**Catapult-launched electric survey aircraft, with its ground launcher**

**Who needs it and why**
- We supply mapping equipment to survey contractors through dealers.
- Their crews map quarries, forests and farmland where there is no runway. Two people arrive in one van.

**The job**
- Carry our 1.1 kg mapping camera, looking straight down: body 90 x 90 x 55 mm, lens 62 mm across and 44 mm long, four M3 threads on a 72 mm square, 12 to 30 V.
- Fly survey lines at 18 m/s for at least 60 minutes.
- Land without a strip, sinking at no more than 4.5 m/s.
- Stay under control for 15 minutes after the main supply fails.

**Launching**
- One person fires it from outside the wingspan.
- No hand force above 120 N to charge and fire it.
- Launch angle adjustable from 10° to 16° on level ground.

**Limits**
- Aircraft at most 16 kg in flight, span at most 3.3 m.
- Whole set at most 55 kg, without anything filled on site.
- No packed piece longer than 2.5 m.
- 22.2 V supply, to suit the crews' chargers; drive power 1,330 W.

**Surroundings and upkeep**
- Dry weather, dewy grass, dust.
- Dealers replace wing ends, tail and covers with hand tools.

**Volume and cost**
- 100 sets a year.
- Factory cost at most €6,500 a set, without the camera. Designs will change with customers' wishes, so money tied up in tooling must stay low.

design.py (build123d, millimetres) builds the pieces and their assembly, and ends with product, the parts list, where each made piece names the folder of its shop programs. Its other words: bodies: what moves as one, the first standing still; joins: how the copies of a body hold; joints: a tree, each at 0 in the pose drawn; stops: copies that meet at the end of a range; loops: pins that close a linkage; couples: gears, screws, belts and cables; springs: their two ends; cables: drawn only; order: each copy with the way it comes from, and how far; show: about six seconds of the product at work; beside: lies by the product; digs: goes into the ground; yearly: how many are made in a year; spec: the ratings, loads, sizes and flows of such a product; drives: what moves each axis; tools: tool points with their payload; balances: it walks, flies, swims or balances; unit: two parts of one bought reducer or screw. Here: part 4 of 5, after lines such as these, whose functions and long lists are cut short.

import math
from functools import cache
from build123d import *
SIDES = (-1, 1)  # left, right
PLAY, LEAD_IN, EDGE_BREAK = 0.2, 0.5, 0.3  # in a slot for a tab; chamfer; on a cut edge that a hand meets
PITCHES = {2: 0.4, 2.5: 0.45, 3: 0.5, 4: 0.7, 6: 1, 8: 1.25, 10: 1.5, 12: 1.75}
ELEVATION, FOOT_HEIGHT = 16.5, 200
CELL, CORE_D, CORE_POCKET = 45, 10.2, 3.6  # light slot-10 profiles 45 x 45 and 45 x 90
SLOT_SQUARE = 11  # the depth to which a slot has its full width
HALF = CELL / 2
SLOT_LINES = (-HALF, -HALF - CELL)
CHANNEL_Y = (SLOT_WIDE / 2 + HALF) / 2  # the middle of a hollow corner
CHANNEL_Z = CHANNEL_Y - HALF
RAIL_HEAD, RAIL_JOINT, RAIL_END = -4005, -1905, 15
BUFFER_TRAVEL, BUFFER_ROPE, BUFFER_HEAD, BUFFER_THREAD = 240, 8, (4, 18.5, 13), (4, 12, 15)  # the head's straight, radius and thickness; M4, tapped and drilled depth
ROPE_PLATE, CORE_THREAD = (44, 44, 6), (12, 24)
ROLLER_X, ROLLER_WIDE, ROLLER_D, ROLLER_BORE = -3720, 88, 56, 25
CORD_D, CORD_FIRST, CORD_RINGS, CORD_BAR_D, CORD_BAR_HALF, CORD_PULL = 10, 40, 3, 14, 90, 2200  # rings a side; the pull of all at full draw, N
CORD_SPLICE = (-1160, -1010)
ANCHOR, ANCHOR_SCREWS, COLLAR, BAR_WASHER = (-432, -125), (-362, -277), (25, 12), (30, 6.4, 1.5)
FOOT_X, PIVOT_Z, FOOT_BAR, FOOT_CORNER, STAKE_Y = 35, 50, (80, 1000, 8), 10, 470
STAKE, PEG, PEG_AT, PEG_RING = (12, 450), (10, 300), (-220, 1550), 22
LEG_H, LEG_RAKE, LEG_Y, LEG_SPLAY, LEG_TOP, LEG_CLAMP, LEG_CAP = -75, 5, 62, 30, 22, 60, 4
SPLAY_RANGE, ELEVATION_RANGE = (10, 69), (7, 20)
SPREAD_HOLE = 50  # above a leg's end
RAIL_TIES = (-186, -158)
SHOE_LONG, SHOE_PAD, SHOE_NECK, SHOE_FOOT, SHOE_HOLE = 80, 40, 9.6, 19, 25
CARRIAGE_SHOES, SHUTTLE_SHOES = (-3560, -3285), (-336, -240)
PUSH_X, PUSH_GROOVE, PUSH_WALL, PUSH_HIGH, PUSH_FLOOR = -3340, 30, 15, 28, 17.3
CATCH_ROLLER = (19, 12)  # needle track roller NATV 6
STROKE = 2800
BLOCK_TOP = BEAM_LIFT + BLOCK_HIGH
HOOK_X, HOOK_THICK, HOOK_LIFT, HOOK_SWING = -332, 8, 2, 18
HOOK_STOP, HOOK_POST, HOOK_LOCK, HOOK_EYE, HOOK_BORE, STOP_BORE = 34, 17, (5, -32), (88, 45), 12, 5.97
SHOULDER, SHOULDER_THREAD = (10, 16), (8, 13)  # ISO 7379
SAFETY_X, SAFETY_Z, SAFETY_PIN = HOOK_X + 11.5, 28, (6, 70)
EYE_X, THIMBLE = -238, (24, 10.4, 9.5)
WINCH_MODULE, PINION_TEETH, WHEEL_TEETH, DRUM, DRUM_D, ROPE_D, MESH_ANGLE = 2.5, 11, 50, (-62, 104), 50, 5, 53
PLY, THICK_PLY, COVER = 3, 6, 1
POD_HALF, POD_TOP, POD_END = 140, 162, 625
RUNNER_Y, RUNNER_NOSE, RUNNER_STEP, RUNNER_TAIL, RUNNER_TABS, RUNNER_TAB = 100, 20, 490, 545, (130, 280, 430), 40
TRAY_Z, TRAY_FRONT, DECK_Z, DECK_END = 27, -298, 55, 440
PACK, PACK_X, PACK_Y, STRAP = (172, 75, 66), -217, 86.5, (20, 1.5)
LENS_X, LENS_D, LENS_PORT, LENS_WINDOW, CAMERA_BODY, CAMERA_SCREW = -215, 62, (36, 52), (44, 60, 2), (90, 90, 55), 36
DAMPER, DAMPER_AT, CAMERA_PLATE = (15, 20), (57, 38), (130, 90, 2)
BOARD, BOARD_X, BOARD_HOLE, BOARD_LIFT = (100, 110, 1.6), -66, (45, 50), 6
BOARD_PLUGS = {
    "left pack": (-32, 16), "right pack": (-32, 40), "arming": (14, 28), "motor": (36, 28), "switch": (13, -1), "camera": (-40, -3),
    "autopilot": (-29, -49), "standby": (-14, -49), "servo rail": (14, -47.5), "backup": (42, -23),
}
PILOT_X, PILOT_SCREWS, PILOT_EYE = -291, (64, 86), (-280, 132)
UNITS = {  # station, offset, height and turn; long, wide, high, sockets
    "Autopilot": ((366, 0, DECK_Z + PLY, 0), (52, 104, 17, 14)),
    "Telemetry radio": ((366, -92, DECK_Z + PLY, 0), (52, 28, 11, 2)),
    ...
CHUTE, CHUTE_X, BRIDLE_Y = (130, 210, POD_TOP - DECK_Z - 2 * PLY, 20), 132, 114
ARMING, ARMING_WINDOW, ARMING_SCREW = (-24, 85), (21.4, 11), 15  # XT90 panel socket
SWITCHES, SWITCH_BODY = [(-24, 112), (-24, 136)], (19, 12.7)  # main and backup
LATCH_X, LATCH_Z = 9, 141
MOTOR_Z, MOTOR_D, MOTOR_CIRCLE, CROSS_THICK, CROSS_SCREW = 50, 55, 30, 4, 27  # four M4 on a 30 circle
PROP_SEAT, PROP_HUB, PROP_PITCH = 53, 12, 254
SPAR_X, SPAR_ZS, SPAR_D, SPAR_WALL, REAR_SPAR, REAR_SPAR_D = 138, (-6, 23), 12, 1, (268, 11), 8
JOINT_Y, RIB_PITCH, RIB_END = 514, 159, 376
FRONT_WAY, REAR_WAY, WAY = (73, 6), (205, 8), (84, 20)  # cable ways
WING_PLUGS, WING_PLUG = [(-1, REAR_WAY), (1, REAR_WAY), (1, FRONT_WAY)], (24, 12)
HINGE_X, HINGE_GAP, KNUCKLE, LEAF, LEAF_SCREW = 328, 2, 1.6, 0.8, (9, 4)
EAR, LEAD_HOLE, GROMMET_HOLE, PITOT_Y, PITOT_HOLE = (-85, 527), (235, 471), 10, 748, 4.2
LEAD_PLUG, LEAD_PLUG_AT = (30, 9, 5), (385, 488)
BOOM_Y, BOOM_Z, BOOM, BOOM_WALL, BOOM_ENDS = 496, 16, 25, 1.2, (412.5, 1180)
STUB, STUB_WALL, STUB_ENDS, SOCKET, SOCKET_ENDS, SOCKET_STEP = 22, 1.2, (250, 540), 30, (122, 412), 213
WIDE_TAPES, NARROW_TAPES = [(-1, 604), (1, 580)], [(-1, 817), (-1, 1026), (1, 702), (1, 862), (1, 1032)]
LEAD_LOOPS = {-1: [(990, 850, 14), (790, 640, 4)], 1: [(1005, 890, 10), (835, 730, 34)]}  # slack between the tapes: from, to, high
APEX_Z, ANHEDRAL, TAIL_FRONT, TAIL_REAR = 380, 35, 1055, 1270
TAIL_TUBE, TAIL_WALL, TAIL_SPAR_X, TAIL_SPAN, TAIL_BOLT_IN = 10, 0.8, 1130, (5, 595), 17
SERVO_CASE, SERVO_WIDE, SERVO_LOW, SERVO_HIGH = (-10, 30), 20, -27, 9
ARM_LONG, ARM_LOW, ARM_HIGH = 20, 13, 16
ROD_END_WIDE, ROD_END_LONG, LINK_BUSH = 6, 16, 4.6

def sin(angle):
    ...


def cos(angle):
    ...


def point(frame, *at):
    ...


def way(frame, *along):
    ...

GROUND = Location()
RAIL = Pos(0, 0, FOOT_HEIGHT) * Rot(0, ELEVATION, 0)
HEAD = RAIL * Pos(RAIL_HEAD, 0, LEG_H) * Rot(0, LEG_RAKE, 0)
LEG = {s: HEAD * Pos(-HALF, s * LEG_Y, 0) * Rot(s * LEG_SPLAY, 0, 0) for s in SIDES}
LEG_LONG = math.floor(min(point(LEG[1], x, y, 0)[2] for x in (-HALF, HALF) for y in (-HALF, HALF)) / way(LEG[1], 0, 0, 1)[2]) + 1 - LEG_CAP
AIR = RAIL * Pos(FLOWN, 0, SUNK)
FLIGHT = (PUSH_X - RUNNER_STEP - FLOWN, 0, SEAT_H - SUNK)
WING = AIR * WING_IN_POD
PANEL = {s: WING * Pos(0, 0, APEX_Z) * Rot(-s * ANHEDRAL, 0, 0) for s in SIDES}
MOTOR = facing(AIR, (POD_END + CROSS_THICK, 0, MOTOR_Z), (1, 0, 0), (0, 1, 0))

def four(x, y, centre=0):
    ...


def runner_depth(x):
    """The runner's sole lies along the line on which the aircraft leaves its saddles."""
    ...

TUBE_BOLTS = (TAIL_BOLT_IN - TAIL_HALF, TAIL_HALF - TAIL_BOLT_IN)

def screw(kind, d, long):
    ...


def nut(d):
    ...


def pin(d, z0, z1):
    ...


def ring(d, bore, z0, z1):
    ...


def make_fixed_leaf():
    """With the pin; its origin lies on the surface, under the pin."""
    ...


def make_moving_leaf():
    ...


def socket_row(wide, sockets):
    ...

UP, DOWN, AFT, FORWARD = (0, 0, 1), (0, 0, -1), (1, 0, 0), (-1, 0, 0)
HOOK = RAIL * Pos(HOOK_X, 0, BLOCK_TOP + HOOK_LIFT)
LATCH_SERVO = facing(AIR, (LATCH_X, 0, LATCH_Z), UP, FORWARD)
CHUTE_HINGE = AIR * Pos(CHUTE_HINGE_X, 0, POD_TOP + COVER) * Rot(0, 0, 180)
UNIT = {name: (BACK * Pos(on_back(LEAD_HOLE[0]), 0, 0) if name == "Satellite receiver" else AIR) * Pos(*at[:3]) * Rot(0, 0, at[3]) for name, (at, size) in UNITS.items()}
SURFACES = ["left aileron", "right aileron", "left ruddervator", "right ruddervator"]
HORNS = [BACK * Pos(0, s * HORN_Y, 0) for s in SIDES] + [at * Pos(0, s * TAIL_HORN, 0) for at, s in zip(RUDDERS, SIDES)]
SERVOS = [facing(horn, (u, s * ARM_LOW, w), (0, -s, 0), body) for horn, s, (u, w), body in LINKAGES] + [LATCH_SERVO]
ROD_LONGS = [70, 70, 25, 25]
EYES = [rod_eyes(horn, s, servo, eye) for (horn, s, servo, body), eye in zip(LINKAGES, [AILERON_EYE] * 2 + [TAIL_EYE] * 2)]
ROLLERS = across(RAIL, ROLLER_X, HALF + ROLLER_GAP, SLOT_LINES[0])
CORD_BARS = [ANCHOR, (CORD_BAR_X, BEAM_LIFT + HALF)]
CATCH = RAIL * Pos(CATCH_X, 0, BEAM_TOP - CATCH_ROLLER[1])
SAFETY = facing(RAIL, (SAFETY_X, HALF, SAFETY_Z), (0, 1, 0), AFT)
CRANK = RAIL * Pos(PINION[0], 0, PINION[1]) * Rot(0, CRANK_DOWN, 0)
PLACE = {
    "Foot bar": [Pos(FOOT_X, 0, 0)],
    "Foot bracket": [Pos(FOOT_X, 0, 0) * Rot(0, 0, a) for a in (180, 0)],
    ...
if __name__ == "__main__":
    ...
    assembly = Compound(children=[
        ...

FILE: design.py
        *[at * ring(LINK_BUSH, 3.1, -ROD_END_WIDE / 2 - 0.2, ROD_END_WIDE / 2 + 0.2) for at in PLACE["Link bush"]],  # Link bush
        *[at * screw("ISO7380", 3, 10) for at in PLACE["Link screw"]],  # Link screw
        *[at * pin(3, -ROD_LONGS[0], 0) for at in PLACE["Aileron rod"]],  # Aileron rod
        *[at * pin(3, -ROD_LONGS[2], 0) for at in PLACE["Tail rod"]],  # Tail rod
        *[at * make_fixed_leaf() for at in PLACE["Fixed leaf"]],  # Fixed leaf
        *[at * make_moving_leaf() for at in PLACE["Moving leaf"]],  # Moving leaf
        *[at * screw("TAPPING", 2.2, 9.5) for at in PLACE["Fixed leaf screw"]],  # Fixed leaf screw
        *[at * screw("TAPPING", 2.2, 9.5) for at in PLACE["Aileron leaf screw"]],  # Aileron leaf screw
        *[at * screw("TAPPING", 2.2, 6.5) for at in PLACE["Tail leaf screw"]],  # Tail leaf screw
        *[at * screw("ISO7380", 2.5, 8) for at in PLACE["Hatch leaf screw"]],  # Hatch leaf screw
        *[at * nut(2.5) for at in PLACE["Hatch leaf nut"]],  # Hatch leaf nut
    ])


# ---- The product

ALLOY, PROFILE, SHEET = "aluminium 6061-T6", "aluminium 6063-T6", "aluminium 5052-H32"
BIRCH, GREY, NAVY, BLUE, ORANGE = "plywood", "#8f947f paint", "#1b2c5c plastic", "#2f6fc4 plastic", "#f0561c paint"
WINCH = "hand winch 540 kg with 50:11 spur gearbox and load brake"
OUTRUNNER = "brushless outrunner motor 5055, 320 rpm/V, 22.2 V 1330 W, two ball bearings, with rotor position sensor"
SERVO = "standard servo 40 x 20, 6 to 7.4 V, 2 N m, metal gears, two ball bearings, sealed"
TRACK_ROLLER = "sealed needle track roller NATV 6 PP, 6 x 19 x 12, 4.6 kN"
HINGE, ROD_END = "nylon pin hinge 16 x 30, four screw holes", "nylon rod end M3 with brass swivel bush"
MOTOR_HOLES = [(MOTOR_CIRCLE / 2 * cos(a), MOTOR_CIRCLE / 2 * sin(a)) for a in range(0, 360, 90)]
HAND = {-1: "Left", 1: "Right"}
SEATED = -math.hypot(*FLIGHT)
ROPE_RATIO = math.radians(DRUM_D + ROPE_D) / 2
CRANK_TURN = STROKE / ROPE_RATIO * WHEEL_TEETH / PINION_TEETH
AILERON_THROW, RUDDER_THROW, LATCH_SWING, HATCH_SWING = 20, 25, 80, 170


def thread(d, start, end, male=False):
    return {"male": male, "d": d, "pitch": PITCHES[d], "from": start, "to": end}


def made(name, material, finish):
    return {"folder": name.lower().replace(" ", "_"), "material": material, "finish": finish}


def bought(name, finish, material, grams, threads=()):
    return {"bought": name, "finish": finish, "material": material, "grams": grams, **({"threads": threads} if threads else {})}


SLOT_NUT = bought("slide-in slot nut M8 for slot 10", "zinc steel", "steel", 20, [thread(8, (0, 0, -0.5), (0, 0, PLAY - SLOT_SQUARE))])
FLANGED_NUT = bought("flanged nut M3 for wood", "zinc steel", "steel", 0.7, [thread(3, (0, 0, 1), (0, 0, -2.8))])
DOWEL = bought("hardened dowel pin ISO 8734 6 m6 x 24", "steel", "steel", 5.3)
SANDBAG = {**bought("woven sandbag, filled on site", "#dedcd6 plastic", "fabric", 10000), "prop": True}  # loose ballast, and no part of the set
PIECES = {
    "Foot bar": made("Foot bar", ALLOY, "aluminium"),
    "Foot bracket": made("Foot bracket", "mild steel S235", "zinc steel"),
    "Foot screw": {"bought": "ISO10642 M8x25"},
    "Foot nut": {"bought": "ISO7040 M8"},
    "Sandbag": SANDBAG,
    "Rear sandbag": SANDBAG,
    "Stake": bought(f"ground stake {STAKE[0]} x {STAKE[1]} with forged head", "zinc steel", "steel", 405),
    "Lanyard peg": bought(f"ground peg {PEG[0]} x {PEG[1]} with ring", "zinc steel", "steel", 230),
    "Foot spacer": made("Foot spacer", ALLOY, "aluminium"),
    "Pivot bolt": {"bought": "ISO4017 M10x80"},
    "Pivot nut": {"bought": "ISO7040 M10"},
    "Front rail": made("Front rail", PROFILE, "aluminium"),
    "Rear rail": made("Rear rail", PROFILE, "aluminium"),
    "Rail dowel": {"bought": "ISO2338 10x80"},
    "Splice plate": made("Splice plate", ALLOY, "aluminium"),
    "Nut bar": made("Nut bar", "mild steel S235", "zinc steel"),
    "Splice screw": {"bought": "ISO7380 M8x16"},
    "Anchor plate": made("Anchor plate", "aluminium 7075-T6", "aluminium"),
    "Gusset": made("Gusset", ALLOY, "aluminium"),
    "Left head bracket": made("Left head bracket", "structural steel S355", "zinc steel"),
    "Right head bracket": made("Right head bracket", "structural steel S355", "zinc steel"),
    "Rear slot nut": SLOT_NUT,
    "Rear plate screw": {"bought": "ISO7380 M8x16"},
    "Head slot nut": SLOT_NUT,
    "Head screw": {"bought": "ISO7380 M8x16"},
    "Leg": made("Leg", PROFILE, "aluminium"),
    "Leg cap": bought("end cap for profile 45 x 45", "grey plastic", "PA6", 10),
    "Leg slot nut": SLOT_NUT,
    "Leg screw": {"bought": "ISO7380 M8x16"},
    "Axle": made("Axle", "hardened shaft steel", "blackened steel"),
    "Axle spacer": made("Axle spacer", ALLOY, "aluminium"),
    "Roller": made("Roller", ALLOY, "aluminium"),
    "Bearing inner ring": {"bought": "BEARING 6002"},
    "Bearing outer ring": {"bought": "BEARING 6002"},
    "Bearing spacer": made("Bearing spacer", ALLOY, "aluminium"),
    "Axle washer": {"bought": "ISO7089 M10"},
    "Axle screw": {"bought": "ISO7380 M10x16"},
    "Cord bar": made("Cord bar", "steel C45", "zinc steel"),
    "Bar washer": bought("wide washer 6.4 x 30 x 1.5", "zinc steel", "steel", 8),
    "Bar screw": {"bought": "ISO7380 M6x12"},
    "Collar": bought("shaft collar DIN 705 A 14", "zinc steel", "steel", 30, [thread(6, (CORD_BAR_D / 2, 0, COLLAR[1] / 2), (COLLAR[0] / 2, 0, COLLAR[1] / 2))]),
    "Collar screw": {"bought": "ISO4026 M6x8"},
    "Buffer": made("Buffer", PROFILE, "aluminium"),
    "Buffer head": made("Buffer head", ALLOY, "aluminium"),
    "Buffer screw": {"bought": "ISO4762 M4x20"},
    "Rope plate": made("Rope plate", ALLOY, "aluminium"),
    "Rope plate screw": {"bought": "ISO4017 M12x25"},
    "Carriage beam": made("Carriage beam", PROFILE, "aluminium"),
    "Carriage shoe": made("Carriage shoe", "acetal (POM)", "white plastic"),
    "Carriage screw": {"bought": "ISO4762 M6x40"},
    "Beam slot nut": SLOT_NUT,
    "Front plate": made("Front plate", ALLOY, "black paint"),
    "Tail plate": made("Tail plate", ALLOY, "aluminium"),
    "Beam screw": {"bought": "ISO7380 M8x16"},
    "Saddle": made("Saddle", "acetal (POM)", "black plastic"),
    "Push block": made("Push block", ALLOY, "aluminium"),
    "Saddle screw": {"bought": "ISO7380 M4x12"},
    "Roller sleeve": bought(TRACK_ROLLER, "steel", "steel", 7),
    "Catch roller": bought(TRACK_ROLLER, "steel", "steel", 14),
    "Catch pin": made("Catch pin", "steel C45", "zinc steel"),
    "Catch screw": {"bought": "ISO7380 M6x30"},
    "Blade rest": made("Blade rest", "stainless steel 304", "stainless steel"),
    "Rest washer": bought("large washer ISO 7094 M6", "zinc steel", "steel", 5.4),
    "Rest screw": {"bought": "ISO7380 M6x12"},
    "Shuttle block": made("Shuttle block", ALLOY, "aluminium"),
    "Slide shoe": made("Slide shoe", "acetal (POM)", "white plastic"),
    "Shuttle screw": {"bought": "ISO10642 M6x45"},
    "Hook washer": {"bought": "ISO7089 M10"},
    "Release hook": made("Release hook", "steel C45", "zinc steel"),
    "Hook bush": bought("PTFE-lined steel bush ISO 3547 10 x 12 x 8", "steel", "steel", 2),
    "Lock pin": DOWEL,
    "Shoulder screw": bought("shoulder screw ISO 7379 10 x 16 M8", "blackened steel", "steel", 24, [thread(SHOULDER_THREAD[0], (0, 0, 0), (0, 0, -SHOULDER_THREAD[1]), True)]),
    "Stop pin": DOWEL,
    "Hook post": {"bought": "ISO4762 M4x20"},
    "Hook post nut": {"bought": "ISO4032 M4"},
    "Spring post": {"bought": "ISO4762 M4x35"},
    "Spring post nut": {"bought": "ISO4032 M4"},
    "Hook spring": made("Hook spring", "stainless steel 304", "stainless steel"),
    "Rope thimble": bought("round thimble for 5 mm rope, spliced into the winch rope", "stainless steel", "stainless steel", 20),
    "Safety pin": bought("hardened ball detent pin 6 x 70 with ring", "red paint", "steel", 20),
    "Winch frame": bought(WINCH, ORANGE, "steel", 1250),
    "Winch drum": bought(WINCH, "black paint", "steel", 950),
    "Winch crank": bought(WINCH, ORANGE, "steel", 700),
    "Winch grip": bought(WINCH, "black plastic", "PP", 60),
    "Winch slot nut": SLOT_NUT,
    "Winch screw": {"bought": "ISO7380 M8x16"},
    "Belly": made("Belly", "plywood", BIRCH),
    "Left side": made("Left side", "plywood", BIRCH),
    "Right side": made("Right side", "plywood", BIRCH),
    "Runner": made("Runner", "plywood", BIRCH),
    "Slat": made("Slat", "plywood", BIRCH),
    "Balance bar": made("Balance bar", "mild steel S235", "zinc steel"),
    "Balance screw": {"bought": "ISO7380 M4x10"},
    "Spar post": made("Spar post", "plywood", BIRCH),
    "Front frame": made("Front frame", "plywood", BIRCH),
    "Rear frame": made("Rear frame", "plywood", BIRCH),
    "Deck": made("Deck", "plywood", BIRCH),
    "Tray": made("Tray", "plywood", BIRCH),
    "Tray block": made("Tray block", "spruce", "spruce"),
    "Pack stop": made("Pack stop", "spruce", "spruce"),
    "Tray ledge": made("Tray ledge", "spruce", "spruce"),
    "Pack bulkhead": made("Pack bulkhead", "plywood", BIRCH),
    "Bulkhead cheek": made("Bulkhead cheek", "plywood", BIRCH),
    "Wall block": made("Wall block", "spruce", "spruce"),
    "Skin block": made("Skin block", "spruce", "spruce"),
    "Batten": made("Batten", "spruce", "spruce"),
    "Firewall": made("Firewall", "plywood", BIRCH),
    "Firewall nut": bought("flanged nut M4 for wood", "zinc steel", "steel", 1.5, [thread(4, (0, 0, 1), (0, 0, -5.5))]),
    "Hatch nut": FLANGED_NUT,
    "Motor cowl": made("Motor cowl", "PETG", BLUE),
    "Cowl insert": {"bought": "INSERT M3x4"},
    "Cowl screw": {"bought": "ISO7380 M3x12"},
    "Motor cross": made("Motor cross", ALLOY, "black paint"),
    "Motor screw": {"bought": "ISO10642 M4x10"},
    "Cross screw": {"bought": "ISO7380 M4x12"},
    "Motor stator": bought(OUTRUNNER, "black paint", "aluminium", 215, [thread(4, (x, y, 0), (x, y, 7)) for x, y in MOTOR_HOLES]),
    "Motor rotor": bought(OUTRUNNER, "black paint", "steel", 165, [thread(8, (0, 0, PROP_SEAT + 6), (0, 0, 84), True)]),
    "Propeller": bought("carbon pusher propeller 20 x 10 inch", "#1d1f24 plastic", "PA6-GF30", 62),
    "Spinner nut": bought("spinner nut M8 with nylon lock insert", "black paint", "aluminium", 13, [thread(8, (0, 0, 0), (0, 0, 22))]),
    "Nose skin": made("Nose skin", "ASA", NAVY),
    "Lens window": bought("toughened, coated optical glass 44 x 60 x 2", "clear", "glass", 13),
    "Hatch washer": bought("nylon washer 9 x 3.2 x 1", "white plastic", "PA6", 0.06),
    "Front hatch": made("Front hatch", "ASA", NAVY),
    "Hatch screw": {"bought": "ISO7380 M3x6"},
    "Crown skin": made("Crown skin", "ASA", NAVY),
    "Parachute hatch": made("Parachute hatch", "ASA", NAVY),
    "Hatch frame": made("Hatch frame", "plywood", BIRCH),
    "Hatch hook": made("Hatch hook", "PETG", "black plastic"),
    "Mid skin": made("Mid skin", "ASA", NAVY),
    "Rear cover": made("Rear cover", "ASA", NAVY),
    "Cover nut": FLANGED_NUT,
    "Nose screw": {"bought": "ISO7380 M3x6"},
    "Cover screw": {"bought": "ISO7380 M3x12"},
    "Parachute": bought("packed annular parachute 7 m2, drag coefficient 2.2, with spring pilot chute", "#e2571e plastic", "fabric", 600),
    "Battery pack": bought("lithium-ion pack 6S4P of 21700 cells, 22.2 V 16 Ah 60 A, with protection board, thermistor and XT60 plug", "#30343c plastic", "PVC", 1780),
    "Pack strap": bought("hook-and-loop cinch strap 20 x 450 with buckle", "black plastic", "fabric", 12),
    "Damper": bought("rubber-metal damper 15 x 20, M4 female both ends", "black rubber", "rubber", 8, [thread(4, (0, 0, z), (0, 0, z + 7)) for z in (0, DAMPER[1] - 7)]),
    "Damper screw": {"bought": "ISO7380 M4x8"},
    "Camera plate": made("Camera plate", ALLOY, "aluminium"),
    "Mapping camera": bought("mapping camera 100 MP with 35 mm lens, 12 to 30 V 14 W", "#26282c paint", "aluminium", 1100, [thread(3, (x, y, 0), (x, y, 8)) for x, y in four(CAMERA_SCREW, CAMERA_SCREW)]),
    "Camera screw": {"bought": "ISO7380 M3x8"},
    "Power board": made("Power board", "FR4", "green plastic"),
    "Board spacer": bought("nylon spacer 8 x 3.2 x 6", "white plastic", "PA6", 0.3),
    "Board screw": {"bought": "ISO7380 M3x12"},
    "Board nut": FLANGED_NUT,
    "Autopilot": bought("autopilot with two inertial units, barometer, two supply inputs and 15 A servo rail, on its damping pad, 5 V 2.5 W", "#3a3d44 plastic", "ABS", 80),
    "Telemetry radio": bought("telemetry radio 900 MHz, 5 V 1 W", "#3a3d44 plastic", "ABS", 24),
    "Control receiver": bought("control receiver 2.4 GHz with fail-safe, 5 V 0.5 W", "black plastic", "ABS", 12),
    "Satellite receiver": bought("sealed satellite receiver with compass, 5 V 0.8 W", "white plastic", "ABS", 36),
    "Video transmitter": bought("video transmitter 5.8 GHz with patch aerial, 5 V 2 W", "#8c1f1f plastic", "ABS", 18),
    "Backup pack": bought("lithium iron phosphate pack 2S, 6.6 V 1100 mAh 20 A, with protection board, thermistor and XT30 plug", "#2f7a3a plastic", "PVC", 92),
    "Motor controller": bought("brushless motor controller 6S 80 A with brake and propeller parking, limited to 60 A", "#b02222 plastic", "ABS", 85),
    "Arming socket": bought("XT90 panel socket 90 A", "yellow plastic", "PA6", 12),
    "Arming plug": bought("XT90 anti-spark loop plug 90 A", "red plastic", "PA6", 14),
    "Arming screw": {"bought": "ISO7380 M3x10"},
    "Arming nut": {"bought": "ISO10511 M3"},
    "Power switch": {"bought": "SWITCH rocker"},
    "Pilot bracket": made("Pilot bracket", "PETG", "#8a5548 plastic"),
    "Pilot insert": {"bought": "INSERT M3x4"},
    "Pilot screw": {"bought": "ISO7380 M3x8"},
    "Pilot camera": bought("pilot camera 28 mm, 5 V 1 W", "#6d3a34 plastic", "ABS", 16, [thread(2, (s * 5, 0, 0), (s * 5, 5, 0)) for s in SIDES]),
    "Pilot camera screw": {"bought": "ISO4762 M2x10"},
    "Centre spar": made("Centre spar", "aluminium 7075-T6", "aluminium"),
    "Rear spar": made("Rear spar", "aluminium 7075-T6", "aluminium"),
    "Outer spar": made("Outer spar", "aluminium 7075-T6", "aluminium"),
    "Joiner": bought("ground carbon rod 9.8 x 240", "black plastic", "carbon fibre", 29),
    "Rib": made("Rib", "plywood", BIRCH),
    "Short rib": made("Short rib", "plywood", BIRCH),
    "Tip rib": made("Tip rib", "plywood", BIRCH),
    "Spar web": made("Spar web", "plywood", BIRCH),
    "Left centre skin": made("Left centre skin", "plywood", GREY),
    "Right centre skin": made("Right centre skin", "plywood", GREY),
    "Left outer skin": made("Left outer skin", "plywood", GREY),
    "Right outer skin": made("Right outer skin", "plywood", GREY),
    "Pitot block": made("Pitot block", "PETG", "black plastic"),
    "Pitot tube": bought("pitot tube 4 x 112 with digital pressure sensor, 5 V", "aluminium", "aluminium", 9),
    "Aileron spar": made("Aileron spar", "spruce", "spruce"),
    "Left aileron": made("Left aileron", "cedar", GREY),
    "Right aileron": made("Right aileron", "cedar", GREY),
    "Servo rail": made("Servo rail", "spruce", "spruce"),
    "Left servo hatch": made("Left servo hatch", "PETG", "black plastic"),
    "Right servo hatch": made("Right servo hatch", "PETG", "black plastic"),
    "Servo hatch screw": {"bought": "TAPPING 2.2x9.5"},
    "Wing socket": bought("6-pin wing socket in its frame", "green plastic", "PA6", 5),
    "Wing plug": bought("6-pin wing plug in its frame", "green plastic", "PA6", 5),
    "Grommet": bought("rubber grommet for a 10 hole", "black rubber", "rubber", 0.3),
    "Lead plug": bought("3-pin lead plug and socket with lock clip", "black plastic", "PA6", 1.5),
    "Lock block": made("Lock block", "spruce", "spruce"),
    "Lock nut": FLANGED_NUT,
    "Lock screw": {"bought": "ISO7380 M3x16"},
    "Left boom socket": made("Left boom socket", "PETG", BLUE),
    "Right boom socket": made("Right boom socket", "PETG", BLUE),
    "Boom stub": made("Boom stub", PROFILE, "aluminium"),
    "Stub plug": made("Stub plug", "beech", "beech"),
    "Boom": made("Boom", PROFILE, "aluminium"),
    "Boom bolt": {"bought": "ISO7380 M4x32"},
    "Tail bolt": {"bought": "ISO7380 M4x10"},
    "Boom nut": {"bought": "ISO10511 M4"},
    "Wide tape": bought("cloth tape 55 wide", "#2b303b plastic", "fabric", 2),
    "Narrow tape": bought("cloth tape 36 wide", "#2b303b plastic", "fabric", 1.4),
    "Wing tape": bought("cloth tape 50 wide", "#747a66 plastic", "fabric", 4),
    "Telemetry aerial": bought("sleeve dipole aerial 900 MHz", "black plastic", "TPU", 16),
    "Control aerial": bought("sleeve dipole aerial 2.4 GHz", "black plastic", "TPU", 7),
    "Tail nose": made("Tail nose", PROFILE, "aluminium"),
    "Tail spar": made("Tail spar", PROFILE, "aluminium"),
    "Tail plug": made("Tail plug", "beech", "beech"),
    "Tail foam": made("Tail foam", "foam", "#2b303b plastic"),
    "Tail strip": made("Tail strip", "PC", "clear"),
    "Tail rib": made("Tail rib", "PETG", "#c9ced6 plastic"),
    "Servo rib": made("Servo rib", "PETG", "black plastic"),
    "Ruddervator": made("Ruddervator", "cedar", "#2b303b paint"),
    "Trailing edge": made("Trailing edge", "cedar", "#d5d8dc paint"),
    "Ridge": made("Ridge", SHEET, "#22262e paint"),
    "Left root plate": made("Left root plate", SHEET, "aluminium"),
    "Right root plate": made("Right root plate", SHEET, "aluminium"),
    "Root cap": made("Root cap", "plywood", BIRCH),
    "Rib screw": {"bought": "ISO7380 M3x20"},
    "Tail screw": {"bought": "ISO7380 M3x20"},
    "Root screw": {"bought": "ISO7380 M3x20"},
    "Tail nut": {"bought": "ISO10511 M3"},
    "Servo case": bought(SERVO, "black plastic", "PA6-GF30", 54),
    "Servo output": bought(SERVO, "steel", "steel", 2, [thread(3, (0, 0, 8), (0, 0, ARM_HIGH - 1.5))]),
    "Servo arm": bought("aluminium servo arm 20 mm, 25-tooth spline", "aluminium", "aluminium", 2, [thread(3, (ARM_LONG, 0, ARM_LOW), (ARM_LONG, 0, ARM_HIGH))]),
    "Arm screw": {"bought": "ISO7380 M3x6"},
    "Servo screw": {"bought": "TAPPING 2.9x9.5"},
    "Servo mount": made("Servo mount", "PETG", "black plastic"),
    "Mount screw": {"bought": "ISO7380 M3x10"},
    "Mount nut": {"bought": "ISO10511 M3"},
    "Aileron horn": made("Aileron horn", "PETG", "black plastic"),
    "Horn plate": made("Horn plate", "PETG", "black plastic"),
    "Horn": made("Horn", "PETG", "black plastic"),
    "Horn insert": {"bought": "INSERT M3x4"},
    "Aileron horn screw": {"bought": "TAPPING 2.2x16"},
    "Tail horn screw": {"bought": "ISO7380 M2.5x12"},
    "Tail horn nut": {"bought": "ISO4032 M2.5"},
    "Rod end": bought(ROD_END, "white plastic", "PA6", 0.6, [thread(3, (5, 0, 0), (ROD_END_LONG, 0, 0))]),
    "Link bush": bought(ROD_END, "brass", "brass", 0.5),
    "Link screw": {"bought": "ISO7380 M3x10"},
    "Aileron rod": {"bought": "ROD M3x70"},
    "Tail rod": {"bought": "ROD M3x25"},
    "Fixed leaf": bought(HINGE, "white plastic", "PA6", 0.5),
    "Moving leaf": bought(HINGE, "white plastic", "PA6", 0.3),
    "Fixed leaf screw": {"bought": "TAPPING 2.2x9.5"},
    "Aileron leaf screw": {"bought": "TAPPING 2.2x9.5"},
    "Tail leaf screw": {"bought": "TAPPING 2.2x6.5"},
    "Hatch leaf screw": {"bought": "ISO7380 M2.5x8"},
    "Hatch leaf nut": {"bought": "ISO4032 M2.5"},
}


def every(*names):
    return [f"{name}-{k + 1}" for name in names for k in range(len(PLACE[name]))]


def some(name, *numbers):
    return [f"{name}-{k}" for k in numbers]


def share(index, count, *names):
    """One of several equal runs of each piece's copies."""
    return [copy for name in names for copy in every(name)[index * len(PLACE[name]) // count:(index + 1) * len(PLACE[name]) // count]]


def side(s, *names):
    return share(s > 0, 2, *names)


def handed(s, name):
    return f"{HAND[s]} {name}-1"


def hinge_leaves(name, k):
    return every(name)[3 * k:3 * k + 3]


def surface_pieces(k):
    """A control surface with its horn."""
    s = SIDES[k % 2]
    own = [handed(s, "aileron"), *side(s, "Horn plate", "Aileron horn screw", "Aileron leaf screw")] if k < 2 else side(s, "Ruddervator", "Trailing edge", "Tail horn screw", "Tail horn nut", "Tail leaf screw")
    return own + [every("Aileron horn", "Horn")[k]] + share(k, 4, "Horn insert")


def rod_pieces(k):
    return share(k, 4, "Rod end") + [every("Aileron rod", "Tail rod")[k]]


CORD_BAR = ("Cord bar", "Collar", "Collar screw", "Bar washer", "Bar screw")
BODIES = {
    "foot": every("Foot bar", "Foot bracket", "Foot screw", "Foot nut", "Sandbag", "Rear sandbag", "Stake", "Lanyard peg", "Foot spacer", "Pivot bolt", "Pivot nut"),
    "rail": every("Front rail", "Rear rail", "Rail dowel", "Splice plate", "Nut bar", "Splice screw", "Anchor plate", "Gusset", "Left head bracket", "Right head bracket", "Rear slot nut", "Rear plate screw",
                  "Head slot nut", "Head screw", "Axle", "Axle spacer", "Bearing inner ring", "Bearing spacer", "Axle washer", "Axle screw", "Rope plate", "Rope plate screw",
                  "Winch frame", "Winch slot nut", "Winch screw") + share(0, 2, *CORD_BAR),
    "buffer": every("Buffer", "Buffer head", "Buffer screw"),
    **{f"{HAND[s].lower()} leg": side(s, "Leg", "Leg cap", "Leg slot nut", "Leg screw") for s in SIDES},
    **{f"{HAND[s].lower()} roller": side(s, "Roller", "Bearing outer ring") for s in SIDES},
    "crank": every("Winch crank", "Winch grip"),
    "drum": every("Winch drum"),
    "shuttle": every("Shuttle block", "Shuttle screw", "Hook washer", "Shoulder screw", "Stop pin", "Spring post", "Spring post nut", "Hook spring", "Rope thimble", "Slide shoe"),
    "safety pin": every("Safety pin"),
    "hook": every("Release hook", "Hook bush", "Lock pin", "Hook post", "Hook post nut"),
    "carriage": every("Carriage beam", "Carriage shoe", "Carriage screw", "Beam slot nut", "Front plate", "Tail plate", "Beam screw", "Saddle", "Push block", "Saddle screw", "Roller sleeve", "Catch pin",
                      "Catch screw", "Blade rest", "Rest washer", "Rest screw") + share(1, 2, *CORD_BAR),
    "catch roller": every("Catch roller"),
    "propeller": every("Motor rotor", "Propeller", "Spinner nut"),
    **{name: surface_pieces(k) + hinge_leaves("Moving leaf", k) + share(2 * k + 1, 8, "Link bush", "Link screw") for k, name in enumerate(SURFACES)},
    **{f"{name} servo": share(k, 5, "Servo output", "Servo arm", "Arm screw") + share(2 * k, 8, "Link bush", "Link screw") for k, name in enumerate(SURFACES)},
    **{f"{name} rod": rod_pieces(k) for k, name in enumerate(SURFACES)},
    "latch": share(4, 5, "Servo output", "Servo arm", "Arm screw"),
    "hatch": every("Parachute hatch", "Hatch frame", "Hatch hook") + hinge_leaves("Moving leaf", 4) + share(1, 2, "Hatch leaf screw", "Hatch leaf nut"),
}
BODIES["airframe"] = [copy for copy in every(*PLACE) if not any(copy in copies for copies in BODIES.values())]


def joined(how, ones, others):
    return [[one, other, how] for one in ones for other in others]


def paired(how, ones, others):
    return [[one, other, how] for one, other in zip(ones, others)]


def outer_ribs(s):
    """From the root out, without the tip rib."""
    return side(s, "Rib")[4:6] + side(s, "Short rib") + side(s, "Rib")[6:]


def connectors(name, s):
    return [copy for copy, (hand, way_in) in zip(every(name), WING_PLUGS) if hand == s]


def tail_tubes(s):
    """A panel's two tubes, each with its plugs."""
    plugs = side(s, "Tail plug")
    return zip(side(s, "Tail nose", "Tail spar"), (plugs[:len(TUBE_BOLTS)], plugs[len(TUBE_BOLTS):]))


WALLS = every("Left side", "Right side")
# Screws in metal threads that have no locking nut take threadlocker; those of covers and wing locks have a nylon patch.
JOINS = [
    *joined("rests", every("Sandbag", "Stake"), every("Foot bar")),
    *paired("press", every("Leg cap"), every("Leg")),  # the peg is barbed
    *[join for s in SIDES for join in joined("press", side(s, "Bearing outer ring"), side(s, "Roller"))],
    *joined("glue", every("Rail dowel"), every("Front rail")),
    ["Stop pin-1", "Shuttle block-1", "press"],
    *joined("press", every("Hook bush", "Lock pin"), every("Release hook")),
    *joined("glue", WALLS, every("Belly", "Slat", "Front frame", "Rear frame", "Deck", "Tray", "Batten", "Firewall", "Centre spar", "Rear spar")),
    *joined("glue", every("Belly"), every("Runner", "Spar post", "Tray block", "Front frame", "Firewall")),
    *joined("glue", every("Tray"), every("Tray block", "Tray ledge", "Pack stop", "Board nut") + some("Slat", 4)),
    *joined("glue", every("Deck"), every("Spar post", "Rear frame")),
    # These units, the aerials and the lead plugs sit on hook-and-loop tape, and pull off by hand
    *joined("glue", every("Deck"), every("Autopilot", "Telemetry radio", "Control receiver", "Video transmitter")),
    *joined("glue", every("Belly"), every("Backup pack", "Motor controller")),
    ["Satellite receiver-1", "Right centre skin-1", "glue"],
    *paired("glue", every("Telemetry aerial", "Control aerial", "Lead plug"), every("Left boom socket", "Right boom socket") * 2),
    *joined("glue", every("Firewall"), every("Firewall nut")),
    *paired("glue", every("Cover nut", "Lock nut"), every("Belly") * 2 + every("Wall block") + some("Batten", 1, 1, 2, 2) + every("Skin block", "Lock block")),
    *joined("press", every("Cowl insert"), every("Motor cowl")),
    *paired("glue", every("Wall block", "Tray ledge", "Bulkhead cheek", "Skin block"), WALLS * 7),
    *joined("glue", every("Pack bulkhead"), every("Bulkhead cheek") + WALLS),
    *joined("glue", every("Power switch"), every("Right side")),  # bedded in sealant
    ["Lens window-1", "Nose skin-1", "glue"],
    *[[handed(s, "side"), nut_copy, "glue"] for s in SIDES for nut_copy in side(s, "Hatch nut")],
    *[[handed(s, "side"), washer, "glue"] for s in SIDES for washer in side(s, "Hatch washer")],
    ["Parachute-1", "Deck-1", "rests"],
    *paired("tie", every("Pack strap"), every("Battery pack")),
    *joined("tie", every("Pack strap"), every("Tray")),
    ["Arming plug-1", "Arming socket-1", "press"],  # its sprung contacts hold it, and it pulls out by hand
    *joined("press", every("Pilot insert"), every("Pilot bracket")),
    ["Hatch frame-1", "Parachute hatch-1", "glue"],
    ["Hatch hook-1", "Hatch frame-1", "glue"],
    ["Pitot block-1", "Right outer skin-1", "glue"],
    ["Pitot tube-1", "Pitot block-1", "glue"],
    *paired("snap", every("Grommet"), every("Left centre skin", "Right centre skin")),
    *paired("glue", every("Stub plug"), every("Boom stub")),
    *[[copy, side(s, "Boom")[0], "glue"] for copy, (s, x) in zip(every("Wide tape", "Narrow tape"), WIDE_TAPES + NARROW_TAPES)],
    *paired("press", every("Horn insert"), every("Aileron horn", "Horn")),  # these, the motor cowl's and the pilot bracket's are knurled, and melted in
    *paired("glue", every("Joiner"), every("Outer spar")),
    *[join for k in range(4) for join in joined("glue", rod_pieces(k)[:2], rod_pieces(k)[2:])],  # screwed on, set, then locked with a drop
]
for k, s in enumerate(SIDES):
    JOINS += [
        [side(s, "Rib")[0], handed(s, "side"), "glue"],
        *joined("glue", side(s, "Rib")[:4], [handed(s, "centre skin"), *every("Centre spar")]),
        *joined("glue", [handed(s, "boom socket")], every("Centre spar") + side(s, "Boom stub") + side(s, "Rib")[3:4]),
        *joined("glue", outer_ribs(s), [handed(s, "outer skin"), *side(s, "Outer spar")]),
        *joined("glue", side(s, "Tip rib"), side(s, "Outer spar")),
        *paired("glue", side(s, "Spar web"), side(s, "Rib")[:2] + outer_ribs(s)),  # and to both tubes, by fillets of epoxy
        *joined("glue", side(s, "Aileron spar"), side(s, "Short rib") + [handed(s, "outer skin")]),
        *joined("glue", side(s, "Servo rail"), side(s, "Short rib")[1:] + [handed(s, "outer skin")]),
        *joined("glue", side(s, "Lock block"), outer_ribs(s)[:1] + [handed(s, "outer skin")]),
        *joined("glue", [handed(s, "outer skin")], side(s, "Wing tape")),
        [handed(s, "centre skin"), side(s, "Wing tape")[0], "glue"],
        *joined("glue", side(s, "Rib")[3:4], connectors("Wing socket", s)),
        *joined("glue", outer_ribs(s)[:1], connectors("Wing plug", s)),
        *[join for tube, plugs in tail_tubes(s) for join in joined("glue", [tube], plugs)],
        *joined("glue", side(s, "Tail foam"), side(s, "Tail nose", "Tail spar")),
        *joined("glue", side(s, "Tail spar"), side(s, "Tail rib", "Servo rib")),
        side(s, "Ruddervator", "Trailing edge") + ["glue"],
    ]


def joint(name, kind, on, moves, frame, at, axis, **more):
    return {"name": name, "type": kind, "on": on, "moves": moves, "at": point(frame, *at), "axis": way(frame, *axis), **more}


ORIGIN, RIGHT, LEFT = (0, 0, 0), (0, 1, 0), (0, -1, 0)
UNPINNED = {"safety": SAFETY_PIN[1] + 5}
UNHOOKED = {**UNPINNED, "release": HOOK_SWING}
LEG_RANGE = [a - LEG_SPLAY for a in SPLAY_RANGE]
JOINTS = [
    # The legs and their spread rope set and carry the rail: 7 to 18.5 degrees on level ground, and 20 with their feet on a rise. The pivot's friction only steadies it
    joint("elevation", "hinge", "foot", "rail", GROUND, (FOOT_X, 0, PIVOT_Z), RIGHT, range=[a - ELEVATION for a in ELEVATION_RANGE],
          after={"left leg": LEG_RANGE[1], "right leg": LEG_RANGE[1]}, holds_by=["Gusset-1", "Foot bracket-1"]),
    *[joint(f"{HAND[s].lower()} leg", "hinge", "rail", f"{HAND[s].lower()} leg", LEG[s], (HALF, 0, 0), (s, 0, 0), range=LEG_RANGE, after={"elevation": ELEVATION_RANGE[1] - ELEVATION},
            holds_by=[side(s, "Leg screw")[1], handed(s, "head bracket")]) for s in SIDES],
    *[joint(f"{HAND[s].lower()} roller", "hinge", "rail", f"{HAND[s].lower()} roller", RAIL, (ROLLER_X, s * (HALF + ROLLER_WIDE / 2), SLOT_LINES[0]), RIGHT) for s in SIDES],
    joint("crank", "hinge", "rail", "crank", CRANK, ORIGIN, LEFT, range=[0, CRANK_TURN], after=UNHOOKED, holds_by=["Winch crank-1", "Winch frame-1"]),
    joint("drum", "hinge", "rail", "drum", RAIL, (DRUM[0], 0, DRUM[1]), RIGHT),
    joint("shuttle", "slide", "rail", "shuttle", RAIL, (SHUTTLE_SHOES[0], 0, 0), FORWARD, range=[0, STROKE], after=UNHOOKED),
    joint("safety", "slide", "shuttle", "safety pin", SAFETY, (0, 0, -HALF), UP, range=[0, UNPINNED["safety"]], comes_out=True),
    joint("release", "hinge", "shuttle", "hook", HOOK, (0, 0, HOOK_THICK / 2), UP, range=[0, HOOK_SWING], after=UNPINNED),
    # The carriage's blow drives it out until the buffer rope has stopped both, and the rope draws it home.
    joint("buffer", "slide", "rail", "buffer", RAIL, (CARRIAGE_SHOES[0] - 2 * SHOE_LONG, 0, CHANNEL_Z), FORWARD, range=[0, BUFFER_TRAVEL], holds_by="load"),
    joint("stroke", "slide", "rail", "carriage", RAIL, (CARRIAGE_SHOES[0], 0, 0), AFT, range=[0, STROKE], after={"flight": SEATED, **UNHOOKED}),
    joint("catch roller", "hinge", "carriage", "catch roller", CATCH, (0, 0, CATCH_ROLLER[1] / 2), UP),
    joint("flight", "slide", "carriage", "airframe", AIR, (RUNNER_STEP - PUSH_GROOVE, 0, runner_depth(RUNNER_STEP)), [c / SEATED for c in FLIGHT], range=[SEATED, 0], comes_out=True, holds_by="load"),
    joint("propeller", "hinge", "airframe", "propeller", MOTOR, (0, 0, 24), UP),  # its controller parks it level; on the carriage the blade rest keeps it so
    joint("latch", "hinge", "airframe", "latch", LATCH_SERVO, (0, 0, 6), UP, range=[0, LATCH_SWING]),
    joint("hatch", "hinge", "airframe", "hatch", CHUTE_HINGE, (0, 0, KNUCKLE), LEFT, range=[0, HATCH_SWING], after={"latch": LATCH_SWING}, holds_by="load"),  # the parachute's spring and the airflow open it
]
LOOPS = []
for name, horn, servo, (near, far), throw, s in zip(SURFACES, HORNS, SERVOS, EYES, [AILERON_THROW] * 2 + [RUDDER_THROW] * 2, SIDES * 2):
    JOINTS += [
        joint(f"{name} servo", "hinge", "airframe", f"{name} servo", servo, (0, 0, 6), (0, 0, -s)),
        joint(f"{name} rod", "hinge", f"{name} servo", f"{name} rod", near, ORIGIN, (0, 0, -s)),
        joint(name, "hinge", "airframe", name, horn, (0, 0, KNUCKLE), RIGHT, range=[-throw, throw]),
    ]
    LOOPS.append({"between": [f"{name} rod", name], "at": point(far, *ORIGIN), "axis": way(far, *UP)})


def stretch(body, frame, *corners):
    return [(body, Vector(point(frame, *corner))) for corner in corners]


def cable(d, finish, corners, radius=None):
    """Straight runs between corners, each corner rounded."""
    spots, through = [at for body, at in corners], []
    for k, (body, at) in enumerate(corners):
        before, after = (at - spots[k - 1] if k else None), (spots[k + 1] - at if k < len(spots) - 1 else None)
        if before is None or after is None:
            through.append([body, tuple(at), tuple((before or after).normalized())])
            continue
        reach = min((radius or 3.5 * d) * math.tan(math.radians(before.get_angle(after)) / 2), 0.49 * before.length, 0.49 * after.length)
        through += [[body, tuple(at + run.normalized() * (k * reach)), tuple(run.normalized())] for k, run in ((-1, before), (1, after))]
    return {"d": d, "finish": finish, "through": through}


def in_pod(*corners):
    return stretch("airframe", AIR, *corners)


def in_wing(*corners):
    return stretch("airframe", WING, *corners)


def along_wing(way_in, *offsets):
    return in_wing(*[(way_in[0], y, way_in[1]) for y in offsets])


def socket(name, k, out=0):
    """The middle of a unit's socket, or a point that far in front of it."""
    long, wide, high, count = UNITS[name][1]
    return point(AIR.inverse() * UNIT[name], 4 - long / 2 - out, socket_row(wide, count)[k], high / 2)


def into(name, k, out=16):
    return in_pod(socket(name, k, out), socket(name, k))


def up_to(name, k, low=42):
    """From under the deck, through its opening, to a socket."""
    x, y, z = socket(name, k, 36)
    return in_pod((x - 50, y, low), (x, y, low)) + into(name, k, 36)


def from_board(plug, high, pole=0):
    x, y = BOARD_PLUGS[plug]
    return in_pod((BOARD_X + x + pole, y, TRAY_Z + PLY + BOARD_LIFT + BOARD[2] + 0.3), (BOARD_X + x + pole, y, high))


def to_switch(k, pole):
    x, z = SWITCHES[k]
    return in_pod(*[(x + 3.5 * pole, POD_HALF - y, z) for y in (32, 17)])


def between_spars(y):
    """Through the front frame's window and between the spar tubes."""
    return in_pod((-4, y, 41), (40, y, 41), (90, y, 28), (170, y, 28))

def cord(y):
    """An endless ring of sheathed shock cord, looped over both bars, its ends overlapped and seized. Both strands run round a roller: slack at the buffer, 80% stretched and 183 N each at full draw."""
    bar, wrap, (splice_front, splice_rear) = (CORD_BAR_D + CORD_D) / 2, (ROLLER_D + CORD_D) / 2, CORD_SPLICE
    upper, lower = y - math.copysign(CORD_D / 2, y), y + math.copysign(CORD_D / 2, y)

    def arc(body, centre, radius, y, angles, turn=1):
        return [[body, point(RAIL, centre[0] + radius * cos(a), y, centre[1] + radius * sin(a)), way(RAIL, -turn * sin(a), 0, turn * cos(a))] for a in angles]

    def hanging(y, turn):
        """The slack strands hang in a fan."""
        sag = 50 + y - math.copysign(CORD_FIRST, y)
        return [["rail", point(RAIL, x, y, z), way(RAIL, turn, 0, turn * rise)] for x, z, rise in ((-2800, -95 - 0.7 * sag, -0.02), (-1500, -112 - 0.25 * sag + 6 * -turn, 0.01))][::turn]

    roller, level = (ROLLER_X, SLOT_LINES[0]), ANCHOR[1] + bar - 0.1 * y
    ring = [
        ["rail", point(RAIL, splice_rear, upper, level), way(RAIL, *FORWARD)], *hanging(upper, -1), *arc("rail", roller, wrap, upper, (265, 190), -1),
        *arc("carriage", CORD_BARS[1], bar, y, (0, 100, 200)), *arc("rail", roller, wrap, lower, (210, 265)), *hanging(lower, 1),
        *arc("rail", ANCHOR, bar, y, (-90, 0, 90)), ["rail", point(RAIL, splice_front, upper, level + CORD_D), way(RAIL, *FORWARD)],
    ]
    seizing = stretch("rail", RAIL, *[(x, upper, level + CORD_D / 2) for x in (splice_front + 15, splice_rear - 15)])
    return [{"d": CORD_D, "finish": CORD_BLUE, "through": ring}, cable(2 * CORD_D, CORD_BLUE, seizing)]


def lanyard(finish, offset, *start):
    """From the latch, through the peg's ring, to where the operator stands, outside the wing's sweep."""
    x, y = PEG_AT
    return cable(3, finish, [*start, *stretch("foot", GROUND, (x + offset, y, PEG_RING + 15), (x + 6 * offset, y + 120, 2), (x + 30 * offset, y + 500, 2))])


RED, BLACK, RIBBON, CORD_BLUE = "red rubber", "black rubber", "#7a4a2a rubber", "#2a3fa8 rubber"
POLES = ((RED, 3.6), (BLACK, -3.6))
# Supply rails:
#   22.2 V, 60 A: both packs, each with its protection board > power board (shunt) > arming plug > motor controller > three phases to the motor; 6 mm2 wire. Pulling the arming plug cuts the drive.
#   22.2 V, 3 A: power board (10 A fuse) > main switch > three branches on the board, each behind its own fuse: camera, avionics and servos.
#   22.2 V, 0.7 A: camera branch > mapping camera; its trigger comes from the autopilot.
#   5 V, 2 A: avionics branch, converter > the autopilot's first input > satellite receiver, telemetry radio, control receiver, pitot sensor, video transmitter and pilot camera.
#   6.8 V, 5 A and 13 A at stall: servo branch, converter and diode > the autopilot's servo rail > five servos, each on a three-core lead with its signal.
#   6.6 V, 15 A: backup pack > backup switch > fuse and diode > servo rail. It gives what the servos ask beyond 5 A, and is kept topped up from that rail.
#   5 V, 1 A: servo rail > standby regulator > the autopilot's second input, which feeds all but the video. So if a fuse, a converter or both packs fail, the backup pack keeps autopilot, receivers,
#   servos and parachute latch alive for 20 minutes. Its switch goes on first: the autopilot then starts from it, and reads its voltage.
#   The leads to each outer panel part at a plug in its root rib, those to the tail at a plug on the boom socket.
#   The motor controller takes its signal from the autopilot. With the rotor's sensor it parks the propeller level, and holds it so, for the launch and before the parachute opens.
CABLES = [line for s in SIDES for k in range(CORD_RINGS) for line in cord(s * (CORD_FIRST + 2 * k * CORD_D))]
CABLES += [
    cable(ROPE_D, "grey rubber", stretch("drum", RAIL, (DRUM[0], 0, DRUM[1] - (DRUM_D + ROPE_D) / 2)) + stretch("shuttle", RAIL, (EYE_X + THIMBLE[0] / 2, 0, BLOCK_TOP + THIMBLE[2] / 2))),
    lanyard("white rubber", 4, *stretch("hook", HOOK, (*HOOK_EYE, -4), (*HOOK_EYE, HOOK_THICK + 8), (HOOK_EYE[0], HOOK_EYE[1] + 25, HOOK_THICK + 5))),
    lanyard(RED, -4, *stretch("safety pin", SAFETY, (0, 0, 19), (0, 0, 50))),
    # The buffer rope: low-stretch nylon, 14 kN, through the rail's two upper corners and knotted behind the rope plate. Its legs give 6% and 1.5 kN each to the carriage's 350 J
    cable(BUFFER_ROPE, "white rubber", [*stretch("rail", RAIL, (RAIL_END + 30, -CHANNEL_Y, CHANNEL_Z)), *stretch("buffer", RAIL, *[(RAIL_HEAD - BUFFER_HEAD[0] - CHANNEL_Y - 0.4, s * CHANNEL_Y, CHANNEL_Z) for s in SIDES]),
                                        *stretch("rail", RAIL, (RAIL_END + 30, CHANNEL_Y, CHANNEL_Z))], CHANNEL_Y),
    *[cable(2.2 * BUFFER_ROPE, "white rubber", stretch("rail", RAIL, *[(RAIL_END + ROPE_PLATE[2] + x, s * CHANNEL_Y, CHANNEL_Z) for x in (0.5, 22)])) for s in SIDES],
    *[cable(4, BLACK, stretch("rail", RAIL, *[(x, s * (HALF + 2.2), z) for s in SIDES for z in (-0.3, -2 * CELL - 2.2)[::-s]]), 5) for x in RAIL_TIES],  # elastic ties, which hold the coiled lanyards for carrying
    cable(4, "grey rubber", [corner for s in SIDES for corner in stretch(f"{HAND[s].lower()} leg", LEG[s], *[(0, s * y, SPREAD_HOLE - LEG_LONG) for y in (-40, HALF + 4)[::s]])]),  # knotted to the legs' spread
    *[cable(5, "white rubber", in_pod((SPAR_X + 9, s * CHUTE[1] / 2, 110), (SPAR_X + 9, s * BRIDLE_Y, 95), (SPAR_X + 9, s * BRIDLE_Y, 32), (SPAR_X - 9, s * BRIDLE_Y, 32), (SPAR_X - 9, s * BRIDLE_Y, 60),
                                      (SPAR_X + 5, s * BRIDLE_Y, 80)), 8.6) for s in SIDES],  # the parachute's bridle, tied round the upper spar beside each wall
    cable(2.5, BLACK, from_board("autopilot", 53) + in_pod((-90, -38, 56), (-36, -40, 57), (-22, -66, 41)) + between_spars(-66) + up_to("Autopilot", 4)),
    cable(2, BLACK, from_board("standby", 52) + in_pod((-72, -38, 52), (-36, -38, 52), (-22, -60, 41)) + between_spars(-60) + up_to("Autopilot", 5)),
    cable(3.5, RED, from_board("servo rail", 62) + in_pod((-34, -30, 62), (-22, -30, 41)) + between_spars(-30) + up_to("Autopilot", 6)),
    cable(2.5, RED, from_board("camera", 76) + in_pod((LENS_X + CAMERA_BODY[0] / 2, BOARD_PLUGS["camera"][1], 76))),
    cable(2.5, RED, in_pod(socket("Backup pack", 0), (-14, 97, 13.5), (-14, 100, SWITCHES[1][1])) + to_switch(1, 1)),
    cable(2.5, RED, from_board("backup", 96, -2.5) + in_pod((-36, 60, 96), (-36, 90, SWITCHES[1][1])) + to_switch(1, -1)),
    cable(2.5, BLACK, in_pod(socket("Backup pack", 0), (-20, 97, 13.5), (-20, 92, 56), (-12, 60, 56), (-12, -6, 56)) + from_board("backup", 56, 2.5)[::-1]),
    *[cable(2.5, RED, from_board("switch", SWITCHES[0][1], 2.5 * s) + in_pod((SWITCHES[0][0] + 3.5 * s, 40, SWITCHES[0][1])) + to_switch(0, s)) for s in SIDES],
    cable(2.5, RIBBON, in_pod((-14, 0, LATCH_Z + SERVO_LOW), (-14, -8, 41)) + between_spars(-8)[1:] + up_to("Autopilot", 7)),
    cable(3, BLACK, in_pod((LENS_X + CAMERA_BODY[0] / 2, -16, 92), (-60, -16, 92), (-22, -16, 41)) + between_spars(-16) + up_to("Autopilot", 8, 47)),
    cable(2, BLACK, in_wing((32, PITOT_Y, 0)) + along_wing(FRONT_WAY, PITOT_Y, JOINT_Y + WING_PLUG[1])),
    cable(2, BLACK, along_wing(FRONT_WAY, JOINT_Y - WING_PLUG[1], 100) + in_pod((170, 100, 28)) + up_to("Autopilot", 9, 50)),
    cable(2, BLACK, in_pod((PILOT_EYE[0] - 6, -126, PILOT_EYE[1] - 13), (PILOT_EYE[0] - 6, -126, 108), (-260, -133, 104), (-30, -133, 104), (-18, -88, 41)) + between_spars(-88)
          + in_pod((308, -96, 40), (308, -96, 63), socket("Video transmitter", 1, 16), socket("Video transmitter", 1))),  # along the wall, and under the deck like the rest
    cable(2, BLACK, in_pod(socket("Video transmitter", 0), socket("Video transmitter", 0, 16), (300, -40, 66)) + into("Autopilot", 1, 24)),
    cable(2, BLACK, into("Satellite receiver", 0, 14)[::-1] + in_wing((LEAD_HOLE[0], LEAD_HOLE[1] - 2, BOOM_Z + 15), (LEAD_HOLE[0], LEAD_HOLE[1] - 2, 4), (LEAD_HOLE[0] - 8, 280, 3), (REAR_WAY[0], 200, 2),
                                                                      (REAR_WAY[0], 130, 2)) + up_to("Autopilot", 12, 46)),
    cable(2, BLACK, into("Telemetry radio", 1)[::-1] + into("Autopilot", 0)),
    cable(2, BLACK, into("Control receiver", 0)[::-1] + into("Autopilot", 13)),
    cable(2, RIBBON, in_pod((UNITS["Autopilot"][0][0] + 26, 0, 66), (465, 0, 66), (465, 0, 13), socket("Motor controller", 1))),
]
for finish, pole in POLES:
    CABLES += [
        *[cable(4.5, finish, in_pod((PACK_X + PACK[0] / 2, s * 72 + pole, 78 + pole), (-112, s * 72 + pole, 78 + pole)) + from_board(plug, 78 + pole, pole)[::-1]) for s, plug in zip(SIDES, ("left pack", "right pack"))],
        cable(4.5, RED, from_board("arming", ARMING[1], pole) + in_pod((ARMING[0] + pole, 42 - pole, ARMING[1]), (ARMING[0] + pole, POD_HALF - 20, ARMING[1]))),
        cable(4.5, finish, from_board("motor", 72, pole) + in_pod((BOARD_X + BOARD_PLUGS["motor"][0] + pole, 80 + pole, 72), (-22, 80 + pole, 41)) + between_spars(80 + pole)
              + in_pod((230, 80 + pole, 13), (400, 3 * pole, 13), socket("Motor controller", 2 if pole > 0 else 0))),
    ]
CABLES += [cable(3.5, BLACK, in_pod((586, y, 14), (POD_END + 14, y, 14), (POD_END + 8, y, MOTOR_Z - 25))) for y in (-5, 0, 5)]
CABLES += [cable(2, RIBBON, in_pod((586, 9, 14), (POD_END + 14, 9, 14), (POD_END + 8, 9, MOTOR_Z - 23.5)))]  # the rotor's sensor
for s, wing_servo, tail_servo, sockets, radio in zip(SIDES, SERVOS, SERVOS[2:], ((3, 2), (10, 11)), (("Telemetry radio", 0), ("Control receiver", 1))):
    boom_top, socket_top, (hole_x, hole_y), (plug_x, plug_y) = BOOM_Z + BOOM / 2 + 1.4, BOOM_Z + SOCKET / 2 + 1.4, LEAD_HOLE, LEAD_PLUG_AT
    loops = [(x, s * BOOM_Y, boom_top + z) for rear, front, high in LEAD_LOOPS[s] for x, z in ((rear, 0), ((rear + 2 * front) / 3, high), (front, 0))]
    CABLES += [
        cable(2.5, RIBBON, stretch("airframe", wing_servo, (0, 0, SERVO_LOW)) + in_wing((240, s * 1072, 5)) + along_wing(REAR_WAY, s * 1072, s * (JOINT_Y + WING_PLUG[1]))),
        cable(2.5, RIBBON, along_wing(REAR_WAY, s * (JOINT_Y - WING_PLUG[1]), s * 470) + in_wing((REAR_WAY[0] - 5, s * 420, 5), (REAR_WAY[0] - 5, s * 115, 5)) + up_to("Autopilot", sockets[0])),
        cable(2.5, RIBBON, stretch("airframe", tail_servo, (22, 0, SERVO_LOW)) + stretch("airframe", PANEL[s], (TAIL_SPAR_X + 18, s * 425, -10), (TAIL_SPAR_X + 18, s * 545, -10), (TAIL_FRONT - 22, s * 545, -10))
              + in_wing((TAIL_FRONT - 4, s * (BOOM_Y - 4), boom_top + 1), (TAIL_FRONT - 12, s * BOOM_Y, boom_top), *loops, (440, s * BOOM_Y, boom_top), (420, s * plug_y, socket_top + 1), (plug_x + LEAD_PLUG[0] / 2, s * plug_y, socket_top + 1))),
        cable(2.5, RIBBON, in_wing((plug_x - LEAD_PLUG[0] / 2, s * plug_y, socket_top + 1), (hole_x + 20, s * plug_y, socket_top + 2), (hole_x + 1.5, s * hole_y, socket_top + 6), (hole_x + 1.5, s * hole_y, 8),
                                   (hole_x, s * 280, 8), (REAR_WAY[0] + 4, s * 200, 8), (REAR_WAY[0] + 4, s * 120, 8)) + up_to("Autopilot", sockets[1], 38)),
        cable(1.8, BLACK, in_wing((SOCKET_ENDS[1] - 17, s * (BOOM_Y + 7), socket_top + 1), (hole_x + 10, s * (BOOM_Y + 7), socket_top + 1), (hole_x - 1.5, s * hole_y, socket_top + 11), (hole_x - 1.5, s * hole_y, 12),
                                  (hole_x - 4, s * 280, 12), (REAR_WAY[0], s * 200, 13), (REAR_WAY[0], s * 125, 13)) + up_to(*radio)),
    ]


def put(copies, along=UP, travel=60, frame=None):
    """Steps for copies that come from one way: in a given frame, or else each in its own."""
    steps = {}
    for copy in copies:
        name, _, number = copy.rpartition("-")
        steps.setdefault(tuple(round(c, 6) + 0 for c in way(frame or PLACE[name][int(number) - 1], *along)), []).append(copy)
    return [{"put": group, "from": start, "travel": travel} for start, group in steps.items()]


def each(copies, *how):
    return [step for copy in copies for step in put([copy], *how)]


def first(*copies):
    return [{"put": list(copies)}]


def unit(name, steps, along, travel, frame):
    """Built aside, then put in as one."""
    return [{"group": name, "steps": steps}, {"put": [f"@{name}"], "from": way(frame, *along), "travel": travel}]


def servo_steps(k):
    return put(share(k, 5, "Servo case", "Servo output"), UP, 50, SERVOS[k]) + put(share(k, 5, "Servo screw"))


def arm_steps(k):
    return put(share(k, 5, "Servo arm"), UP, 12) + put(share(k, 5, "Arm screw"), UP, 12)


def leaf_steps(k):
    return [step for fixed, moving in zip(hinge_leaves("Fixed leaf", k), hinge_leaves("Moving leaf", k)) for step in put([fixed, moving])]


def horn_steps(k):
    return put([every("Aileron horn", "Horn")[k]]) + put(share(k, 4, "Horn insert"), UP, 10)


def linkage_steps(k):
    ends, rod = [share(2 * k + n, 8, "Rod end", "Link bush") for n in range(2)], rod_pieces(k)[2]
    return [*leaf_steps(k), *put(share(k, 4, "Fixed leaf screw") + share(k % 2, 2, "Aileron leaf screw" if k < 2 else "Tail leaf screw"), UP, 14),
            *unit(f"{SURFACES[k]} pushrod", first(rod) + [step for end in ends for step in put(end, FORWARD, 20)], UP, 12, EYES[k][0]), *put(share(k, 4, "Link screw"), UP, 14)]


ORDER = [
    *unit("foot", first("Foot bar-1") + put(every("Foot bracket")) + put(every("Foot screw")) + put(every("Foot nut")), UP, 50, GROUND),
    *put(every("Sandbag", "Rear sandbag")),
    *put(every("Stake", "Lanyard peg"), UP, STAKE[1] + 20),
    *unit("rail", [
        *first("Rear rail-1"),
        *put(every("Nut bar"), FORWARD, 300, RAIL),
        *unit("front rail", first("Front rail-1") + put(every("Rail dowel"), AFT, 50, RAIL), FORWARD, 300, RAIL),
        *[step for s in SIDES for step in put(side(s, "Splice plate"), (0, s, 0))],
        *put(every("Splice screw")),
        *[step for k in range(4) for step in put(every("Rear slot nut")[2 * k:2 * k + 2] + every("Rear slot nut")[2 * k + 8:2 * k + 10], AFT, 400, RAIL)],
        *put(every("Head slot nut")[1::2], FORWARD, 200, RAIL),
        *put(every("Head slot nut")[::2], FORWARD, 100, RAIL),
        *[step for s in SIDES for step in put(side(s, "Anchor plate", "Gusset") + [handed(s, "head bracket")], (0, s, 0), 60, RAIL)],
        *put(every("Rear plate screw", "Head screw"), UP, 20),
        *put(share(0, 2, "Collar"), FORWARD, 80, RAIL),
        *put(["Cord bar-1"], RIGHT, 230),
        *put(share(0, 2, "Collar screw", "Bar washer"), UP, 15),
        *put(share(0, 2, "Bar screw"), UP, 15),
        *put(every("Axle"), UP, 240),
        *put(every("Axle spacer"), UP, 100),
        *[step for s, at in zip(SIDES, ROLLERS) for step in unit(f"{HAND[s].lower()} roller", [
            *first(*side(s, "Roller")),
            *put(side(s, "Bearing inner ring", "Bearing outer ring")[::2], DOWN, 20),
            *put(side(s, "Bearing spacer"), UP, 100),
            *put(side(s, "Bearing inner ring", "Bearing outer ring")[1::2], UP, 20),
        ], UP, 100, at)],
        *put(every("Axle washer")),
        *put(every("Axle screw")),
        *[step for s in SIDES for step in unit(f"{HAND[s].lower()} leg", first(*side(s, "Leg")) + put(side(s, "Leg cap"), DOWN) + each(side(s, "Leg slot nut")[::-1], UP, 110, LEG[s]), FORWARD, 60, HEAD)],
        *put(every("Leg screw"), UP, 20),
    ], UP, 120, GROUND),
    *put(every("Foot spacer"), AFT, 100, GROUND),
    *put(every("Pivot bolt"), UP, 100),
    *put(every("Pivot nut"), UP, 40),
    *unit("carriage", [
        *first("Carriage beam-1"),
        *put(["Cord bar-2"], RIGHT, 230),
        *put(share(1, 2, "Collar"), UP, 80),
        *put(share(1, 2, "Collar screw", "Bar washer")),
        *put(share(1, 2, "Bar screw")),
        *put(every("Carriage shoe"), DOWN),
        *each(every("Beam slot nut")[1::-1], FORWARD, 160),
        *each(every("Beam slot nut")[2:], AFT, 150),
        *put(every("Carriage screw")),
        *put(every("Front plate", "Tail plate")),
        *put(every("Beam screw")),
        *put(every("Saddle", "Push block")),
        *put(every("Roller sleeve", "Catch roller"), DOWN),
        *put(every("Catch pin"), DOWN),
        *put(every("Saddle screw", "Catch screw")),
        *each(every("Blade rest", "Rest washer", "Rest screw")),
    ], FORWARD, 900, RAIL),
    *unit("buffer", first("Buffer-1") + put(every("Buffer head"), FORWARD) + put(every("Buffer screw")), FORWARD, 420, RAIL),
    *unit("shuttle", [
        *first("Shuttle block-1"),
        *put(every("Slide shoe"), DOWN),
        *put(every("Shuttle screw", "Stop pin", "Hook washer", "Rope thimble", "Spring post nut")),
        *unit("hook", first("Release hook-1") + put(every("Hook bush", "Lock pin")), UP, 40, RAIL),
        *put(every("Shoulder screw", "Hook post nut")),
        *put(every("Spring post", "Hook post")),
        *put(every("Hook spring"), RIGHT, 30, RAIL),
        *put(every("Safety pin"), UP, 80),
    ], AFT, 440, RAIL),
    *each(every("Winch slot nut"), AFT, 220),
    *put(every("Winch frame", "Winch drum", "Winch crank", "Winch grip"), UP, 200, RAIL),
    *put(every("Winch screw"), UP, 20),
    *each(every("Rope plate", "Rope plate screw"), UP, 30),
]
